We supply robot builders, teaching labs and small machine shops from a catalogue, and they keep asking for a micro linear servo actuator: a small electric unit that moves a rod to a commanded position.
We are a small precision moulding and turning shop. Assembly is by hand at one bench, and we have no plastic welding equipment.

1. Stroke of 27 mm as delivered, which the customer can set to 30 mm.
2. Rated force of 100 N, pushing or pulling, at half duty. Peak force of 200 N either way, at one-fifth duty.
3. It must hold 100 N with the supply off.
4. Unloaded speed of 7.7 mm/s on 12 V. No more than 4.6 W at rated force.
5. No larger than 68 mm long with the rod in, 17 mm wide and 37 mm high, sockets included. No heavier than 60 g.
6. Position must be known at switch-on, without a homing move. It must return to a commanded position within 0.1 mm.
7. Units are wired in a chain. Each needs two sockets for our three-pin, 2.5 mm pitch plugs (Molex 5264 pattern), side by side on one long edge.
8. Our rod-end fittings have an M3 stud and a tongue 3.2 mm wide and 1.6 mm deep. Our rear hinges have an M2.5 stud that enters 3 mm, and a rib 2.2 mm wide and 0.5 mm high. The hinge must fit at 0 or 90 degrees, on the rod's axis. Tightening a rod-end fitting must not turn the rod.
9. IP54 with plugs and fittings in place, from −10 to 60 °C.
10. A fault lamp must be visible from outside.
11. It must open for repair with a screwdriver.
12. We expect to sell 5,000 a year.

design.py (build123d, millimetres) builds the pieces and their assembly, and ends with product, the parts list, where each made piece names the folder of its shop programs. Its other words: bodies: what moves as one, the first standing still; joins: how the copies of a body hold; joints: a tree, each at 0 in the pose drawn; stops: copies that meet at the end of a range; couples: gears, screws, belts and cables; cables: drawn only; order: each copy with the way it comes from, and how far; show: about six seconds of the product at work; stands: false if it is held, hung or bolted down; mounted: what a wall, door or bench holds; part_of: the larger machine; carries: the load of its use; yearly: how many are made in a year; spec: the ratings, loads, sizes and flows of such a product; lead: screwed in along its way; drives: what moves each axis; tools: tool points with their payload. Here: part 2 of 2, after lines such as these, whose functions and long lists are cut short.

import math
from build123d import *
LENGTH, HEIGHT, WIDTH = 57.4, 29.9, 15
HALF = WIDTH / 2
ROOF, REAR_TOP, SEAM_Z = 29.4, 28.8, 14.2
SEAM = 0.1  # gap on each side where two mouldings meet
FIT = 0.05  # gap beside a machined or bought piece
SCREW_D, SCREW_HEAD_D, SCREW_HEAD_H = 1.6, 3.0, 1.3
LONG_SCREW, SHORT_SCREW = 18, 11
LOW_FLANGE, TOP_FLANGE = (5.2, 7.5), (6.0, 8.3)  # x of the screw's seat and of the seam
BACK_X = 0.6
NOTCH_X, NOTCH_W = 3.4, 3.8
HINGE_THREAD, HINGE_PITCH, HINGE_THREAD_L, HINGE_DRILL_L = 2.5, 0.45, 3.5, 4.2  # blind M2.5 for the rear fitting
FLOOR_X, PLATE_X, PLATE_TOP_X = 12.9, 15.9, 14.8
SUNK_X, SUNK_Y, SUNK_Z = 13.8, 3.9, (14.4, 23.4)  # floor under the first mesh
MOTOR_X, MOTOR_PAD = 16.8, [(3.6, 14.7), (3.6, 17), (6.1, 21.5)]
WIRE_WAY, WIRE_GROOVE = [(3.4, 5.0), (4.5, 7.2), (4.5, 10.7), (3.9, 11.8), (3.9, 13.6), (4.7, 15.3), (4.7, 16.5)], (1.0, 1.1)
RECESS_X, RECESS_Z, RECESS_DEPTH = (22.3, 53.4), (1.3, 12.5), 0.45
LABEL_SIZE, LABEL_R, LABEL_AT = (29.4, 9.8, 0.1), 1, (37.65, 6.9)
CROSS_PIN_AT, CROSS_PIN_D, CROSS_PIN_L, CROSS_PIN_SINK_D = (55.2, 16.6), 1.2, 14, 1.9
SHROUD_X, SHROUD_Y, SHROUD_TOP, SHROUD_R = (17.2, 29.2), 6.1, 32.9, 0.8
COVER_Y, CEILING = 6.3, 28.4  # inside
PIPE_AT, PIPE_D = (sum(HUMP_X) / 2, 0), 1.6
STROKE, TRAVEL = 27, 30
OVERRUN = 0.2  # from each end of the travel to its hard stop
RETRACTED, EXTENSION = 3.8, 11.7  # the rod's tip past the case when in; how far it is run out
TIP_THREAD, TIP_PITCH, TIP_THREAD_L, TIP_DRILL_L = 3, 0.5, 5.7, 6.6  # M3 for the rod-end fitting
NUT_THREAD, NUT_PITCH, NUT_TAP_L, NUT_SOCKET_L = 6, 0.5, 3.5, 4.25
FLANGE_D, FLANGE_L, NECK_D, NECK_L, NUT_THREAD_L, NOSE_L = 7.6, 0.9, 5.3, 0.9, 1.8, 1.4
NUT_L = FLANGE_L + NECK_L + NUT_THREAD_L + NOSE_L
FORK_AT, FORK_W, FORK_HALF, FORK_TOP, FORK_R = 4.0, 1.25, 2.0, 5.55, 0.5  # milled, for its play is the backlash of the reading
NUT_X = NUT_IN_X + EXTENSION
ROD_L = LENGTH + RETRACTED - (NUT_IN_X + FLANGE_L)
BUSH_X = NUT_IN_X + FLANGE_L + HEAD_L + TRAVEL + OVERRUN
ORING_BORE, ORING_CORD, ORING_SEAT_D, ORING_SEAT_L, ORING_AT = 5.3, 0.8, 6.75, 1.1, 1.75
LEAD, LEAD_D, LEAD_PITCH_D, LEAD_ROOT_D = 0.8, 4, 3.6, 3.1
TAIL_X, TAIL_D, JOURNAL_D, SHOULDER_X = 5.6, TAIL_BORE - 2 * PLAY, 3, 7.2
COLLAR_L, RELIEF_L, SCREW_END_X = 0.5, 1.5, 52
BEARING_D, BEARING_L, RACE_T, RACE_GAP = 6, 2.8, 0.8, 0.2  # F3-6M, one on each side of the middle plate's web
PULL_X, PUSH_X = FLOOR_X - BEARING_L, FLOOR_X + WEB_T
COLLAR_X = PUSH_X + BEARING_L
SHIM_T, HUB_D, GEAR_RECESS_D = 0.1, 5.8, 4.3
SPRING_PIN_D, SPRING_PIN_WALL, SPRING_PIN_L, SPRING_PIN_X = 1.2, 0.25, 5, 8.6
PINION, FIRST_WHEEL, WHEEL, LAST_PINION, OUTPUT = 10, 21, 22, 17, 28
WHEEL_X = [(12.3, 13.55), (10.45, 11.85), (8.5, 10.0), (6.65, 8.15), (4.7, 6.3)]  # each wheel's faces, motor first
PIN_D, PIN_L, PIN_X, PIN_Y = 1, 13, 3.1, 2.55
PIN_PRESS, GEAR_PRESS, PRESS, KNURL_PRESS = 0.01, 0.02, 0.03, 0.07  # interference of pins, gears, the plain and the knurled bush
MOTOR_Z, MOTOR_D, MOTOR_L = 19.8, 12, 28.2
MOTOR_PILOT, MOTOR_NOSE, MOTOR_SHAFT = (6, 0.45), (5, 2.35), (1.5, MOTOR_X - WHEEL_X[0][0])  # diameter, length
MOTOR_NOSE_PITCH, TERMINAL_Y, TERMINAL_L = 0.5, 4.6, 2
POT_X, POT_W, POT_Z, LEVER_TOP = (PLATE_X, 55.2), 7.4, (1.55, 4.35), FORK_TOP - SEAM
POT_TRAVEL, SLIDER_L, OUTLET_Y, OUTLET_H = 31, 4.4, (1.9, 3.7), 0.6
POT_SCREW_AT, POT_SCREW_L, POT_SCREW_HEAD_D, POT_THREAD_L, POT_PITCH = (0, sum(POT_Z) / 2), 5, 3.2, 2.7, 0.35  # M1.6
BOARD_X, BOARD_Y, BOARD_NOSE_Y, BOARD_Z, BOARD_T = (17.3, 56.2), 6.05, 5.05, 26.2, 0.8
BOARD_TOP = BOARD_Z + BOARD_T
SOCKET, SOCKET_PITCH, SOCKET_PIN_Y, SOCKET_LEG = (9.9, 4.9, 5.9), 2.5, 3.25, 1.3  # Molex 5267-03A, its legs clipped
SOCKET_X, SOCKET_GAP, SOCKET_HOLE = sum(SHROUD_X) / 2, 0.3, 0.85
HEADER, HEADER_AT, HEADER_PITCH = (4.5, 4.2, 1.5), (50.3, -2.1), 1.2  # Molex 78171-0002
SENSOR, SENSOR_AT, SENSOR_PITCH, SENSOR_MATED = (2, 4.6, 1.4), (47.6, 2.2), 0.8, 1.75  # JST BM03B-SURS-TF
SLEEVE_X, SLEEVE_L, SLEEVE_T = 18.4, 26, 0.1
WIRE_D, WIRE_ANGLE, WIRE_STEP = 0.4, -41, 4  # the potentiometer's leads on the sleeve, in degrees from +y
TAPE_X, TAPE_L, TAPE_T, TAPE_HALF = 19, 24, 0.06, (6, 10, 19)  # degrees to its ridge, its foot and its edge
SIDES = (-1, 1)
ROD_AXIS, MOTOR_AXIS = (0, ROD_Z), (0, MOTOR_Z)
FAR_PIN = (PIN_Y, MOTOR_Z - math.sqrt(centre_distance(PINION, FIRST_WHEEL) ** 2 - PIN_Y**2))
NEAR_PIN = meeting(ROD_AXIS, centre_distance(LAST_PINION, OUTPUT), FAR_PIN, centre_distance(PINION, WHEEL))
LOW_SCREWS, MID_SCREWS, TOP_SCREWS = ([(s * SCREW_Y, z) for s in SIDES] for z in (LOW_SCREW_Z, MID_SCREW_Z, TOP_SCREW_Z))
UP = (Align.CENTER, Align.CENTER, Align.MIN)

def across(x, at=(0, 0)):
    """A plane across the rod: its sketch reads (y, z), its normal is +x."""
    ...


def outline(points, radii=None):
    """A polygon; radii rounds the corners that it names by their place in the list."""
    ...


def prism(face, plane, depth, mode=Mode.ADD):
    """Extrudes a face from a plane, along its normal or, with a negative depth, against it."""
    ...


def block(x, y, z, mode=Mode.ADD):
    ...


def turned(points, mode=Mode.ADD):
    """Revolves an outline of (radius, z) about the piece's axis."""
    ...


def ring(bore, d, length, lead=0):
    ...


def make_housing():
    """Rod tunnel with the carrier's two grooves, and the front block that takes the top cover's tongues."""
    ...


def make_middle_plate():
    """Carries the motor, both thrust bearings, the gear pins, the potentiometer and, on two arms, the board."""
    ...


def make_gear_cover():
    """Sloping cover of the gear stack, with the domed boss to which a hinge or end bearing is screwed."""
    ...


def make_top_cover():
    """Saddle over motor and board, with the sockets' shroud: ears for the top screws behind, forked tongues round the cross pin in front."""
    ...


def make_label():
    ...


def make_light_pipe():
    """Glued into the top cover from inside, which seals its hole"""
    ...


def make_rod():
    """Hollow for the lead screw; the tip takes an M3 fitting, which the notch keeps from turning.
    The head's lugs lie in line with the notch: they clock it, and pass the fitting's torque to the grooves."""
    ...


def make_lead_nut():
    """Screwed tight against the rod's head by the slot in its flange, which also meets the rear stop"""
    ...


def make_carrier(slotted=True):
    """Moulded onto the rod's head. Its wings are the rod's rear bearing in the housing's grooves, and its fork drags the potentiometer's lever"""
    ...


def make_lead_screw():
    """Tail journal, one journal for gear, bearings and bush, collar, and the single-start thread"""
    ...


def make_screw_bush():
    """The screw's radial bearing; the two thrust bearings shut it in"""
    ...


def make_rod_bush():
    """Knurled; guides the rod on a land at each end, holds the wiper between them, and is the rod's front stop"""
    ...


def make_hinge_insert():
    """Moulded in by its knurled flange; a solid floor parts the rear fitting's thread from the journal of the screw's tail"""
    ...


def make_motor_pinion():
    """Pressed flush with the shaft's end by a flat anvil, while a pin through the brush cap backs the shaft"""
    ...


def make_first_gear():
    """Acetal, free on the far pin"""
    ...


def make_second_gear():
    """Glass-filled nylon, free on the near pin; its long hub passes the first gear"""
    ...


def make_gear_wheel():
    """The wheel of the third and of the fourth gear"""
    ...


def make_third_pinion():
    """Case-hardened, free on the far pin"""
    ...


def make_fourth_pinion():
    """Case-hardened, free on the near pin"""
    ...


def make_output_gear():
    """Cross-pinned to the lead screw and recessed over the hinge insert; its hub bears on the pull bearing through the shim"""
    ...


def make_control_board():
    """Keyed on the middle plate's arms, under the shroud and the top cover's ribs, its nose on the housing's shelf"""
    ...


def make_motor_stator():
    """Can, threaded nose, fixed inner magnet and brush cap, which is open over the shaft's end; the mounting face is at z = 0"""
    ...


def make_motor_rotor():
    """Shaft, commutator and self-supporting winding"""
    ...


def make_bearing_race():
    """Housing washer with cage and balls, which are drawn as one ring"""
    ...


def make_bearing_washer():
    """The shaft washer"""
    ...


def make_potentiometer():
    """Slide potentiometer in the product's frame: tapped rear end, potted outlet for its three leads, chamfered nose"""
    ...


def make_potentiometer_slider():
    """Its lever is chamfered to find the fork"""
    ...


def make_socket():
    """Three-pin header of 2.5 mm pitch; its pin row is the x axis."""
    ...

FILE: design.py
def make_harness_socket():
    """The motor's two-way low header under the board's nose, mated from below, its wires leaving toward the motor"""
    length, width, height = HEADER
    with BuildPart() as header:
        block((0, length), (-width / 2, width / 2), (-height, 0))
        block((0, length - 0.8), (0.7 - width / 2, width / 2 - 0.7), (-height, -0.25), Mode.SUBTRACT)
    return header.part


def make_harness_plug():
    length, width, height = HEADER
    with BuildPart() as plug:
        block((0, length - 0.8), (0.7 - width / 2, width / 2 - 0.7), (-height - FIT, -0.25))
    return plug.part


def make_sensor_socket():
    """The potentiometer's three-way header under the board, mated from below"""
    length, width, height = SENSOR
    with BuildPart() as header:
        block((-length / 2, length / 2), (-width / 2, width / 2), (-height, 0))
        block((0.35 - length / 2, length / 2 - 0.35), (0.6 - width / 2, width / 2 - 0.6), (-height, -0.25), Mode.SUBTRACT)
    return header.part


def make_sensor_plug():
    length, width, _ = SENSOR
    with BuildPart() as plug:
        block((0.35 - length / 2, length / 2 - 0.35), (0.6 - width / 2, width / 2 - 0.6), (-SENSOR_MATED, -0.25))
    return plug.part


def pan_screw(length, head_d, tip):
    """Pan head with a cross recess; tip is the radius and the length of its point."""
    r = head_d / 2
    with BuildPart() as screw:
        turned([(0, -length), (tip[0], -length), (SCREW_D / 2, tip[1] - length), (SCREW_D / 2, 0), (r, 0), (r, SCREW_HEAD_H), (0, SCREW_HEAD_H)])
        fillet(screw.edges().group_by(Axis.Z)[-1], 0.7)
        for turn in (0, 90):
            recess = outline([(-0.85, SCREW_HEAD_H), (-0.25, 0.3), (0.25, 0.3), (0.85, SCREW_HEAD_H)])
            prism(recess, Plane.XZ.rotated((0, 0, turn)).offset(-0.2), 0.4, Mode.SUBTRACT)
    return screw.part


def case_screw(length):
    """It forms its own thread in the plastic."""
    return pan_screw(length, SCREW_HEAD_D, (0.15, 0.8 * SCREW_D))


def make_potentiometer_screw():
    return pan_screw(POT_SCREW_L, POT_SCREW_HEAD_D, (0.65, 0.15))


def make_long_screw():
    return case_screw(LONG_SCREW)


def make_short_screw():
    return case_screw(SHORT_SCREW)


def dowel(d, length):
    with BuildPart() as pin:
        Cylinder(d / 2, length, align=UP)
        chamfer(pin.edges().filter_by(GeomType.CIRCLE), d / 10)
    return pin.part


def make_gear_pin():
    return dowel(PIN_D, PIN_L)


def make_cross_pin():
    return dowel(CROSS_PIN_D, CROSS_PIN_L)


def make_spring_pin():
    return ring(SPRING_PIN_D - 2 * SPRING_PIN_WALL, SPRING_PIN_D + PRESS, SPRING_PIN_L)


def make_motor_sleeve():
    """Keeps the can off the sockets' legs and the capacitors"""
    return ring(MOTOR_D, MOTOR_D + 2 * SLEEVE_T, SLEEVE_L)


def on_sleeve(height, angle):
    """A point across the motor, so high over its sleeve."""
    r = MOTOR_D / 2 + SLEEVE_T + height
    return r * math.cos(math.radians(angle)), r * math.sin(math.radians(angle))


def make_lead_tape():
    """Holds the potentiometer's leads on the motor's sleeve, clear of the carrier"""
    ridge, foot, edge = TAPE_HALF
    with BuildPart() as tape:
        with BuildSketch():
            with BuildLine():
                for t in (0, TAPE_T):
                    ThreePointArc(*(on_sleeve(WIRE_D + t, a) for a in (-ridge - 5 * t, 0, ridge + 5 * t)))
                    for s in SIDES:
                        Line(on_sleeve(WIRE_D + t, s * (ridge + 5 * t)), on_sleeve(t, s * (foot + 5 * t)))
                        ThreePointArc(*(on_sleeve(t, s * a) for a in (foot + 5 * t, (foot + edge) / 2, edge)))
                for s in SIDES:
                    Line(on_sleeve(0, s * edge), on_sleeve(TAPE_T, s * edge))
            make_face()
        extrude(amount=TAPE_L, dir=(0, 0, 1))
    return tape.part


def make_shim():
    return ring(JOURNAL_D, BEARING_D, SHIM_T)


def make_wiper():
    with BuildPart() as wiper:
        Torus((ORING_BORE + ORING_CORD) / 2, ORING_CORD / 2)
    return wiper.part


# ---- Places ----
def on_axis(x, at, turn=0):
    return across(x, at).location * Rot(0, 0, turn)


def mesh_turn(at, teeth, mate_at, mate_teeth, mate_turn):
    """How far a gear is turned so that its teeth lie in the gaps of its mate."""
    line = math.degrees(math.atan2(at[1] - mate_at[1], at[0] - mate_at[0]))
    return line + 180 + 180 / teeth - (mate_turn - line) * mate_teeth / teeth


SCREW_TURN = 270  # its spring pin lies across the case
NUT_TURN = (SCREW_TURN - 180 - 360 * (SCREW_END_X - NUT_X) / LEAD) % 360  # the screw's ridge lies in its groove
FOURTH_TURN = mesh_turn(NEAR_PIN, LAST_PINION, ROD_AXIS, OUTPUT, SCREW_TURN)
THIRD_TURN = mesh_turn(FAR_PIN, PINION, NEAR_PIN, WHEEL, FOURTH_TURN)
SECOND_TURN = mesh_turn(NEAR_PIN, PINION, FAR_PIN, WHEEL, THIRD_TURN)
FIRST_TURN = mesh_turn(FAR_PIN, PINION, NEAR_PIN, WHEEL, SECOND_TURN)
MOTOR_TURN = mesh_turn(MOTOR_AXIS, PINION, FAR_PIN, FIRST_WHEEL, FIRST_TURN)
HEAD_BACK = Rot(180, 0, 0)

if __name__ == "__main__":
    wheel, gear_pin, socket, long_screw, short_screw = make_gear_wheel(), make_gear_pin(), make_socket(), make_long_screw(), make_short_screw()
    race, washer = make_bearing_race(), make_bearing_washer()
    assembly = Compound(children=[
        Location() * make_housing(),  # Housing-1
        Location() * make_middle_plate(),  # Middle plate-1
        Location() * make_gear_cover(),  # Gear cover-1
        Location() * make_top_cover(),  # Top cover-1
        Location((LABEL_AT[0], RECESS_DEPTH - HALF, LABEL_AT[1]), (90, 0, 0)) * make_label(),  # Label-1
        Location((*PIPE_AT, HEIGHT - ROOF + CEILING)) * make_light_pipe(),  # Light pipe-1
        on_axis(NUT_X + FLANGE_L, ROD_AXIS) * make_rod(),  # Rod-1
        on_axis(NUT_X, ROD_AXIS, NUT_TURN) * make_lead_nut(),  # Lead nut-1
        on_axis(NUT_X, ROD_AXIS) * make_carrier(),  # Carrier-1
        on_axis(BUSH_X, ROD_AXIS) * make_rod_bush(),  # Rod bush-1
        on_axis(BUSH_X + ORING_AT, ROD_AXIS) * make_wiper(),  # Rod wiper-1
        on_axis(TAIL_X, ROD_AXIS, SCREW_TURN) * make_lead_screw(),  # Lead screw-1
        on_axis(FLOOR_X + SEAM / 2, ROD_AXIS) * make_screw_bush(),  # Screw bush-1
        on_axis(PUSH_X, ROD_AXIS) * race,  # Bearing race-1
        on_axis(COLLAR_X - RACE_T, ROD_AXIS) * washer,  # Bearing washer-1
        on_axis(FLOOR_X, ROD_AXIS) * HEAD_BACK * race,  # Bearing race-2
        on_axis(PULL_X, ROD_AXIS) * washer,  # Bearing washer-2
        on_axis(PULL_X - SHIM_T, ROD_AXIS) * make_shim(),  # Shim-1
        on_axis(BACK_X, ROD_AXIS) * make_hinge_insert(),  # Hinge insert-1
        on_axis(WHEEL_X[4][0], ROD_AXIS, SCREW_TURN) * make_output_gear(),  # Output gear-1
        on_axis(SPRING_PIN_X, ROD_AXIS, SCREW_TURN) * Location((0, SPRING_PIN_L / 2, 0), (90, 0, 0)) * make_spring_pin(),  # Spring pin-1
        on_axis(WHEEL_X[3][0], NEAR_PIN, FOURTH_TURN) * make_fourth_pinion(),  # Fourth pinion-1
        on_axis(WHEEL_X[2][0], FAR_PIN, THIRD_TURN) * make_third_pinion(),  # Third pinion-1
        on_axis(WHEEL_X[2][0], FAR_PIN, THIRD_TURN) * wheel,  # Gear wheel-1
        on_axis(WHEEL_X[3][0], NEAR_PIN, FOURTH_TURN) * wheel,  # Gear wheel-2
        on_axis(WHEEL_X[1][0], NEAR_PIN, SECOND_TURN) * make_second_gear(),  # Second gear-1
        on_axis(WHEEL_X[0][0], FAR_PIN, FIRST_TURN) * make_first_gear(),  # First gear-1
        on_axis(WHEEL_X[0][0], MOTOR_AXIS, MOTOR_TURN) * make_motor_pinion(),  # Motor pinion-1
        *[on_axis(PIN_X, at) * gear_pin for at in (FAR_PIN, NEAR_PIN)],  # Gear pin
        on_axis(MOTOR_X, MOTOR_AXIS) * make_motor_stator(),  # Motor stator-1
        on_axis(MOTOR_X, MOTOR_AXIS) * make_motor_rotor(),  # Motor rotor-1
        on_axis(SLEEVE_X, MOTOR_AXIS) * make_motor_sleeve(),  # Motor sleeve-1
        on_axis(TAPE_X, MOTOR_AXIS, WIRE_ANGLE) * make_lead_tape(),  # Lead tape-1
        Location() * make_potentiometer(),  # Potentiometer-1
        Location((NUT_X + FORK_AT, 0, 0)) * make_potentiometer_slider(),  # Potentiometer slider-1
        on_axis(FLOOR_X, POT_SCREW_AT) * HEAD_BACK * make_potentiometer_screw(),  # Potentiometer screw-1
        Location((0, 0, BOARD_Z)) * make_control_board(),  # Control board-1
        *[Location((SOCKET_X, s * SOCKET_PIN_Y, BOARD_TOP), (0, 0, 90 - 90 * s)) * socket for s in SIDES],  # Socket
        Location((*HEADER_AT, BOARD_Z)) * make_harness_socket(),  # Harness socket-1
        Location((*HEADER_AT, BOARD_Z)) * make_harness_plug(),  # Harness plug-1
        Location((*SENSOR_AT, BOARD_Z)) * make_sensor_socket(),  # Sensor socket-1
        Location((*SENSOR_AT, BOARD_Z)) * make_sensor_plug(),  # Sensor plug-1
        Location((CROSS_PIN_AT[0], CROSS_PIN_L / 2, CROSS_PIN_AT[1]), (90, 0, 0)) * make_cross_pin(),  # Cross pin-1
        *[on_axis(x, at) * HEAD_BACK * long_screw for x, row in ((LOW_FLANGE[0], LOW_SCREWS), (NOTCH_X, MID_SCREWS)) for at in row],  # Long screw
        *[on_axis(TOP_FLANGE[0], at) * HEAD_BACK * short_screw for at in TOP_SCREWS],  # Short screw
    ])

CASE = {"material": "PA6-GF30", "finish": "#262b29 plastic"}
BRONZE = {"material": "phosphor bronze", "finish": "bronze"}
GEAR_STEEL = {"material": "alloy steel 42CrMo4", "finish": "steel"}  # cut from bar that is sold quenched and tempered
PINION_STEEL = {"material": "case-hardening steel 16MnCr5", "finish": "steel"}
MOTOR = "coreless DC motor 12 mm, 12 V, 7.5 ohm, 23000 rpm, 1.8 mNm rated, 7.8 mNm stalled"  # a catalogue can with a faster winding and a short shaft, whose rear end lies open
POT = "slide potentiometer 10k linear, 31 mm travel"  # its maker builds it to these sizes, with leads and plug
BEARING = "thrust ball bearing F3-6M 3x6x2.8"
HARNESS = "Molex Pico-EZmate 2-way connector, 2.5 A"
SENSOR_PAIR = "JST SUR 3-way connector, 0.5 A"
AHEAD, BACK, ABOVE, BELOW = [1, 0, 0], [-1, 0, 0], [0, 0, 1], [0, 0, -1]
IN = -EXTENSION
STOPS = [IN - OVERRUN, IN + TRAVEL + OVERRUN]
TIP_X = LENGTH + RETRACTED + EXTENSION
PLUG_Z = BOARD_Z - 0.9


def thread(male, d, pitch, start, end):
    return {"male": male, "d": d, "pitch": pitch, "from": start, "to": end}


def hinge(name, at, x):
    return {"name": name, "type": "hinge", "on": "case", "moves": name, "at": [x, *at], "axis": AHEAD}


def mesh(follows, drive, teeth, driver_teeth, between):
    return {"follows": follows, "drive": drive, "ratio": -driver_teeth / teeth, "between": between}


def motor_wire(side, colour):
    """From a terminal to the plug; the far one crosses over behind the potentiometer's leads."""
    x, y = MOTOR_X + MOTOR_L + TERMINAL_L / 2, HEADER_AT[1] + side * HEADER_PITCH / 2
    crossing = [([x, TERMINAL_Y / 2, MOTOR_Z + 3.2], [0, -1, 0])] if side > 0 else []
    way = [([x, side * TERMINAL_Y, MOTOR_Z + 1], ABOVE), *crossing, ([HEADER_AT[0], y, PLUG_Z], AHEAD)]
    return {"d": 0.7, "finish": colour, "through": [["case", *point] for point in way]}


def potentiometer_wire(k, colour):
    """Up the groove in the middle plate, forward under the tape on the motor, and up to the plug; k is -1, 0 or 1."""
    depth, shift = 0.6 if k == 0 else 0.25, 0.2 * k
    x = PLATE_X - WIRE_GROOVE[1] + depth
    y, z = on_sleeve(WIRE_D / 2, WIRE_ANGLE + k * WIRE_STEP)
    pin = SENSOR_AT[1] + k * SENSOR_PITCH
    way = [([PLATE_X + depth, WIRE_WAY[0][0] - SEAM + shift, POT_Z[1] + OUTLET_H], [0, 0.6, 0.8]),
           *(([x, u + shift, v], [0, c - a, e - b]) for (a, b), (u, v), (c, e) in zip(WIRE_WAY, WIRE_WAY[1:5], WIRE_WAY[2:])),
           ([MOTOR_X, y, MOTOR_Z + z], AHEAD), ([MOTOR_X + MOTOR_L, y, MOTOR_Z + z], AHEAD),
           ([SENSOR_AT[0], pin, MOTOR_Z], ABOVE), ([SENSOR_AT[0], pin, BOARD_Z - SENSOR_MATED], ABOVE)]
    return {"d": WIRE_D, "finish": colour, "through": [["case", *point] for point in way]}


product = {
    "name": "Micro linear servo actuator",
    "yearly": 5000,
    "pieces": {
        "Housing": {"folder": "housing", **CASE},
        "Middle plate": {"folder": "middle_plate", **CASE, "threads": [thread(False, MOTOR_NOSE[0], MOTOR_NOSE_PITCH, [MOTOR_X - MOTOR_PILOT[1] - SEAM, *MOTOR_AXIS], [SUNK_X, *MOTOR_AXIS])]},
        "Gear cover": {"folder": "gear_cover", **CASE},
        "Top cover": {"folder": "top_cover", **CASE},
        "Label": {"folder": "label", "material": "PET", "finish": "white plastic"},
        "Light pipe": {"folder": "light_pipe", "material": "PC", "finish": "clear"},
        "Rod": {"folder": "rod", "material": "stainless steel 303", "finish": "polished stainless steel",
                "threads": [thread(False, NUT_THREAD, NUT_PITCH, [0, 0, 0], [0, 0, NUT_TAP_L]), thread(False, TIP_THREAD, TIP_PITCH, [0, 0, ROD_L], [0, 0, ROD_L - TIP_THREAD_L])]},
        "Lead nut": {"folder": "lead_nut", **BRONZE,
                     "threads": [thread(True, NUT_THREAD, NUT_PITCH, [0, 0, NUT_L - NOSE_L], [0, 0, FLANGE_L + NECK_L])]},
        "Carrier": {"folder": "carrier", "material": "acetal (POM)", "finish": "white plastic"},
        "Rod bush": {"folder": "rod_bush", **BRONZE},
        "Screw bush": {"folder": "screw_bush", **BRONZE},
        "Hinge insert": {"folder": "hinge_insert", **BRONZE, "threads": [thread(False, HINGE_THREAD, HINGE_PITCH, [0, 0, 0], [0, 0, HINGE_THREAD_L])]},
        "Lead screw": {"folder": "lead_screw", "material": "stainless steel 303", "finish": "stainless steel"},
        "Output gear": {"folder": "output_gear", **GEAR_STEEL},
        "Fourth pinion": {"folder": "fourth_pinion", **PINION_STEEL},
        "Third pinion": {"folder": "third_pinion", **PINION_STEEL},
        "Gear wheel": {"folder": "gear_wheel", **GEAR_STEEL},
        "Second gear": {"folder": "second_gear", "material": "PA6-GF30", "finish": "#d9d2bd plastic"},
        "First gear": {"folder": "first_gear", "material": "acetal (POM)", "finish": "white plastic"},
        "Motor pinion": {"folder": "motor_pinion", "material": "brass C360", "finish": "brass"},
        "Control board": {"folder": "control_board", "material": "FR4", "finish": "green"},
        "Motor stator": {"bought": MOTOR, "material": "steel", "finish": "nickel", "grams": 13.5,
                         "threads": [thread(True, MOTOR_NOSE[0], MOTOR_NOSE_PITCH, [0, 0, -MOTOR_PILOT[1]], [0, 0, -MOTOR_NOSE[1]])]},
        "Motor rotor": {"bought": MOTOR, "material": "copper", "finish": "copper", "grams": 2.5},
        "Potentiometer": {"bought": POT, "material": "PBT-GF30", "finish": "dark grey plastic", "grams": 1.8,
                          "threads": [thread(False, SCREW_D, POT_PITCH, [POT_X[0], *POT_SCREW_AT], [POT_X[0] + POT_THREAD_L, *POT_SCREW_AT])]},
        "Potentiometer slider": {"bought": POT, "material": "acetal (POM)", "finish": "black plastic", "grams": 0.1},
        "Bearing race": {"bought": BEARING, "material": "bearing steel 100Cr6", "finish": "steel", "grams": 0.22},
        "Bearing washer": {"bought": BEARING, "material": "bearing steel 100Cr6", "finish": "steel", "grams": 0.11},
        "Motor sleeve": {"bought": "thin-wall PET heat-shrink sleeve 13 mm, cut to 26", "material": "PET", "finish": "#c98a2b plastic"},
        "Lead tape": {"bought": "self-adhesive polyester tape 0.06x4, cut to 24", "material": "PET", "finish": "yellow plastic"},
        "Shim": {"bought": "hardened shim ring 3x6x0.1, from a set of 0.05 to 0.2 in steps of 0.01", "material": "spring steel", "finish": "steel"},
        "Rod wiper": {"bought": f"ORING {ORING_BORE}x{ORING_CORD}", "material": "rubber NBR", "finish": "black rubber"},
        "Gear pin": {"bought": f"hardened and ground pin {PIN_D}x{PIN_L}", "material": "bearing steel 100Cr6", "finish": "steel"},
        "Cross pin": {"bought": f"knurled pin {CROSS_PIN_D}x{CROSS_PIN_L}", "material": "stainless steel 303", "finish": "stainless steel"},  # drawn without its knurl
        "Spring pin": {"bought": f"spring pin JIS B 2808 {SPRING_PIN_D}x{SPRING_PIN_L}", "material": "spring steel", "finish": "blackened steel"},  # drawn as fitted, without its slit
        "Long screw": {"bought": f"TAPPING {SCREW_D}x{LONG_SCREW}", "finish": "nickel"},
        "Short screw": {"bought": f"TAPPING {SCREW_D}x{SHORT_SCREW}", "finish": "nickel"},
        "Potentiometer screw": {"bought": f"ISO7045 M{SCREW_D}x{POT_SCREW_L}", "finish": "nickel"},
        "Socket": {"bought": "Molex 5267-03A socket, 3 pins at 2.5 mm, 3 A", "material": "PA6", "finish": "#ece6d6 plastic", "grams": 0.3},  # PA66 with tinned brass pins
        "Harness socket": {"bought": HARNESS, "material": "PA6", "finish": "black plastic", "grams": 0.04},
        "Harness plug": {"bought": HARNESS, "material": "PA6", "finish": "white plastic", "grams": 0.03},
        "Sensor socket": {"bought": SENSOR_PAIR, "material": "PA6", "finish": "#ece6d6 plastic", "grams": 0.02},
        "Sensor plug": {"bought": SENSOR_PAIR, "material": "PA6", "finish": "white plastic", "grams": 0.01},
    },
    "bodies": {
        "case": ["Middle plate-1"],
        "rod": ["Rod-1", "Lead nut-1", "Carrier-1", "Potentiometer slider-1"],
        "screw": ["Lead screw-1", "Output gear-1", "Spring pin-1", "Shim-1", "Bearing washer-1", "Bearing washer-2"],
        "fourth gear": ["Fourth pinion-1", "Gear wheel-2"],
        "third gear": ["Third pinion-1", "Gear wheel-1"],
        "second gear": ["Second gear-1"],
        "first gear": ["First gear-1"],
        "motor": ["Motor rotor-1", "Motor pinion-1"],
    },
    "joins": [
        ["Screw bush-1", "Middle plate-1", "press"], ["Gear pin-1", "Middle plate-1", "press"], ["Gear pin-2", "Middle plate-1", "press"],
        ["Gear cover-1", "Hinge insert-1", "overmould"], ["Carrier-1", "Rod-1", "overmould"],
        ["Rod bush-1", "Housing-1", "press"], ["Cross pin-1", "Housing-1", "press"],
        ["Motor pinion-1", "Motor rotor-1", "press"], ["Gear wheel-1", "Third pinion-1", "press"], ["Gear wheel-2", "Fourth pinion-1", "press"],
        ["Spring pin-1", "Output gear-1", "press"], ["Spring pin-1", "Lead screw-1", "press"],
        ["Socket-1", "Control board-1", "solder"], ["Socket-2", "Control board-1", "solder"],
        ["Harness socket-1", "Control board-1", "solder"], ["Sensor socket-1", "Control board-1", "solder"],
        ["Lead tape-1", "Motor sleeve-1", "glue"], ["Light pipe-1", "Top cover-1", "glue"], ["Label-1", "Housing-1", "glue"],
        ["Lead nut-1", "Rod-1", "glue"], ["Motor stator-1", "Middle plate-1", "glue"],  # screwed tight with thread locker
        ["Motor sleeve-1", "Motor stator-1", "press"],  # shrunk on with hot air
    ],
    "joints": [
        {"name": "stroke", "type": "slide", "on": "case", "moves": "rod", "at": [LENGTH, *ROD_AXIS], "axis": AHEAD, "range": STOPS},
        hinge("screw", ROD_AXIS, FLOOR_X), hinge("fourth gear", NEAR_PIN, WHEEL_X[3][0]), hinge("third gear", FAR_PIN, WHEEL_X[2][0]),
        hinge("second gear", NEAR_PIN, WHEEL_X[1][0]), hinge("first gear", FAR_PIN, WHEEL_X[0][0]), hinge("motor", MOTOR_AXIS, MOTOR_X),
    ],
    "stops": [{"joint": "stroke", "at": STOPS[0], "between": ["Lead nut-1", "Middle plate-1"]}, {"joint": "stroke", "at": STOPS[1], "between": ["Rod-1", "Rod bush-1"]}],
    "couples": [
        {"follows": "screw", "drive": "stroke", "ratio": -360 / LEAD, "between": ["Lead screw-1", "Lead nut-1"]},
        mesh("fourth gear", "screw", LAST_PINION, OUTPUT, ["Fourth pinion-1", "Output gear-1"]),
        mesh("third gear", "fourth gear", PINION, WHEEL, ["Third pinion-1", "Gear wheel-2"]),
        mesh("second gear", "third gear", PINION, WHEEL, ["Second gear-1", "Gear wheel-1"]),
        mesh("first gear", "second gear", PINION, WHEEL, ["First gear-1", "Second gear-1"]),
        mesh("motor", "first gear", PINION, FIRST_WHEEL, ["Motor pinion-1", "First gear-1"]),
    ],
    "drives": [{"joint": "stroke", "by": ["Motor stator-1", "Motor rotor-1"], "rated": 100, "peak": 200, "speed": 7.7}],
    "tools": [{"on": "Rod-1", "at": [TIP_X, *ROD_AXIS], "payload_kg": 10.2}],  # the rating is 100 N along the rod, not a weight hung on it
    "carries": [{"on": ["Rod-1"], "newtons": 100, "way": BACK}],
    # Rails: VIN, 7 to 13 V from either socket, 0.38 A rated, passed on to the other socket;
    # VM, the same behind the reverse diode, clamped by the surge diode; +3V3, 20 mA from the regulator on VM.
    # Motor: the H-bridge on VM, which holds the 1.6 A of a stall to a mean of 0.9 A; black and red wire to the harness plug.
    # Potentiometer: +3V3, the controller's 12-bit input and ground, by its three leads and the sensor plug.
    "cables": [motor_wire(-1, "black plastic"), motor_wire(1, "red plastic"),
               *(potentiometer_wire(k, colour) for k, colour in enumerate(("orange plastic", "yellow plastic", "blue plastic"), -1))],
    "order": [
        {"put": ["Middle plate-1"]},
        {"put": ["Screw bush-1"], "from": BACK, "travel": 10},
        {"put": ["Gear pin-1", "Gear pin-2"], "from": BACK, "travel": 10},
        {"group": "motor", "steps": [
            {"put": ["Motor stator-1", "Motor rotor-1"]},
            {"put": ["Motor sleeve-1"], "from": AHEAD, "travel": 32},
            {"put": ["Motor pinion-1"], "from": BACK, "travel": 5}]},
        {"put": ["@motor"], "from": AHEAD, "travel": 18},  # screwed in over its last 2 mm
        {"group": "rod", "steps": [
            {"put": ["Rod-1"]},
            {"put": ["Carrier-1"], "from": BACK, "travel": 8},  # moulded on
            {"put": ["Lead nut-1"], "from": BACK, "travel": 8},
            {"put": ["Lead screw-1"], "from": BACK, "travel": 26, "lead": LEAD, "at": [NUT_X, *ROD_AXIS]},
            {"put": ["Bearing race-1", "Bearing washer-1"], "from": BACK, "travel": 14}]},
        {"put": ["@rod"], "from": AHEAD, "travel": 46},
        {"put": ["Bearing race-2", "Bearing washer-2"], "from": BACK, "travel": 12},
        {"put": ["Potentiometer-1", "Potentiometer slider-1"], "from": BELOW, "travel": 8},
        {"put": ["Potentiometer screw-1"], "from": BACK, "travel": 14},
        {"put": ["Lead tape-1"], "from": [0, 1, -1], "travel": 8},
        {"put": ["First gear-1"], "from": BACK, "travel": 12},
        {"put": ["Second gear-1"], "from": BACK, "travel": 12},
        {"group": "third gear", "steps": [{"put": ["Third pinion-1"]}, {"put": ["Gear wheel-1"], "from": AHEAD, "travel": 4}]},
        {"put": ["@third gear"], "from": BACK, "travel": 10},
        {"group": "fourth gear", "steps": [{"put": ["Fourth pinion-1"]}, {"put": ["Gear wheel-2"], "from": AHEAD, "travel": 4}]},
        {"put": ["@fourth gear"], "from": BACK, "travel": 10},
        {"put": ["Shim-1"], "from": BACK, "travel": 12},  # picked for 0.01 of end play at most, read with a dial on the screw's tail while the gearbox is open
        {"put": ["Output gear-1"], "from": BACK, "travel": 12},
        {"put": ["Spring pin-1"], "from": [0, -1, 0], "travel": 12},
        {"group": "board", "steps": [
            {"put": ["Control board-1"]},
            {"put": ["Harness socket-1", "Sensor socket-1"], "from": BELOW, "travel": 5},
            {"put": ["Socket-1", "Socket-2"], "from": ABOVE, "travel": 5}]},
        {"put": ["@board"], "from": ABOVE, "travel": 10},
        {"put": ["Harness plug-1"], "path": [[0, 0, -3], [0, -14, 0]]},
        {"put": ["Sensor plug-1"], "path": [[0, 0, -2.5], [0, 14, 0]]},
        {"group": "top cover", "steps": [{"put": ["Top cover-1"]}, {"put": ["Light pipe-1"], "from": BELOW, "travel": 18}]},
        {"put": ["@top cover"], "from": ABOVE, "travel": 20},
        {"group": "gear cover", "steps": [{"put": ["Hinge insert-1"]}, {"put": ["Gear cover-1"], "from": BACK, "travel": 14}]},  # moulded on
        {"put": ["@gear cover"], "from": BACK, "travel": 14},
        {"put": ["Short screw-1", "Short screw-2"], "from": BACK, "travel": 18},
        {"group": "bush", "steps": [{"put": ["Rod bush-1"]}, {"put": ["Rod wiper-1"], "from": BACK, "travel": 5}]},
        {"group": "housing", "steps": [
            {"put": ["Housing-1"]},
            {"put": ["@bush"], "from": BACK, "travel": 44},
            {"put": ["Cross pin-1"], "from": [0, -1, 0], "travel": 16}]},
        {"put": ["@housing"], "from": AHEAD, "travel": 60},
        {"put": ["Long screw-1", "Long screw-2", "Long screw-3", "Long screw-4"], "from": BACK, "travel": 25},
        {"put": ["Label-1"], "from": [0, -1, 0], "travel": 5},
    ],
    "show": [{"move": {"stroke": IN}, "seconds": 1.6}, {"move": {"stroke": IN + STROKE}, "seconds": 3.6}, {"move": {"stroke": 0}, "seconds": 2}],
    "stands": False,
    "mounted": ["Gear cover-1", "Hinge insert-1"],
    "part_of": "robot or laboratory machine",
    "spec": {
        "grams": 50, "size": [TIP_X, WIDTH, SHROUD_TOP], "volts": 12, "watts": 4.6, "ip": 54, "celsius": [-10, 60],
        "mates": [["Rod-1", "M3"], ["Hinge insert-1", "M2.5"]],
        "loads": [{"on": "Rod-1", "newtons": 200, "way": BACK, "at": [TIP_X, *ROD_AXIS]}, {"on": "Rod-1", "newtons": 200, "way": AHEAD, "at": [TIP_X, *ROD_AXIS]}],
    },
}
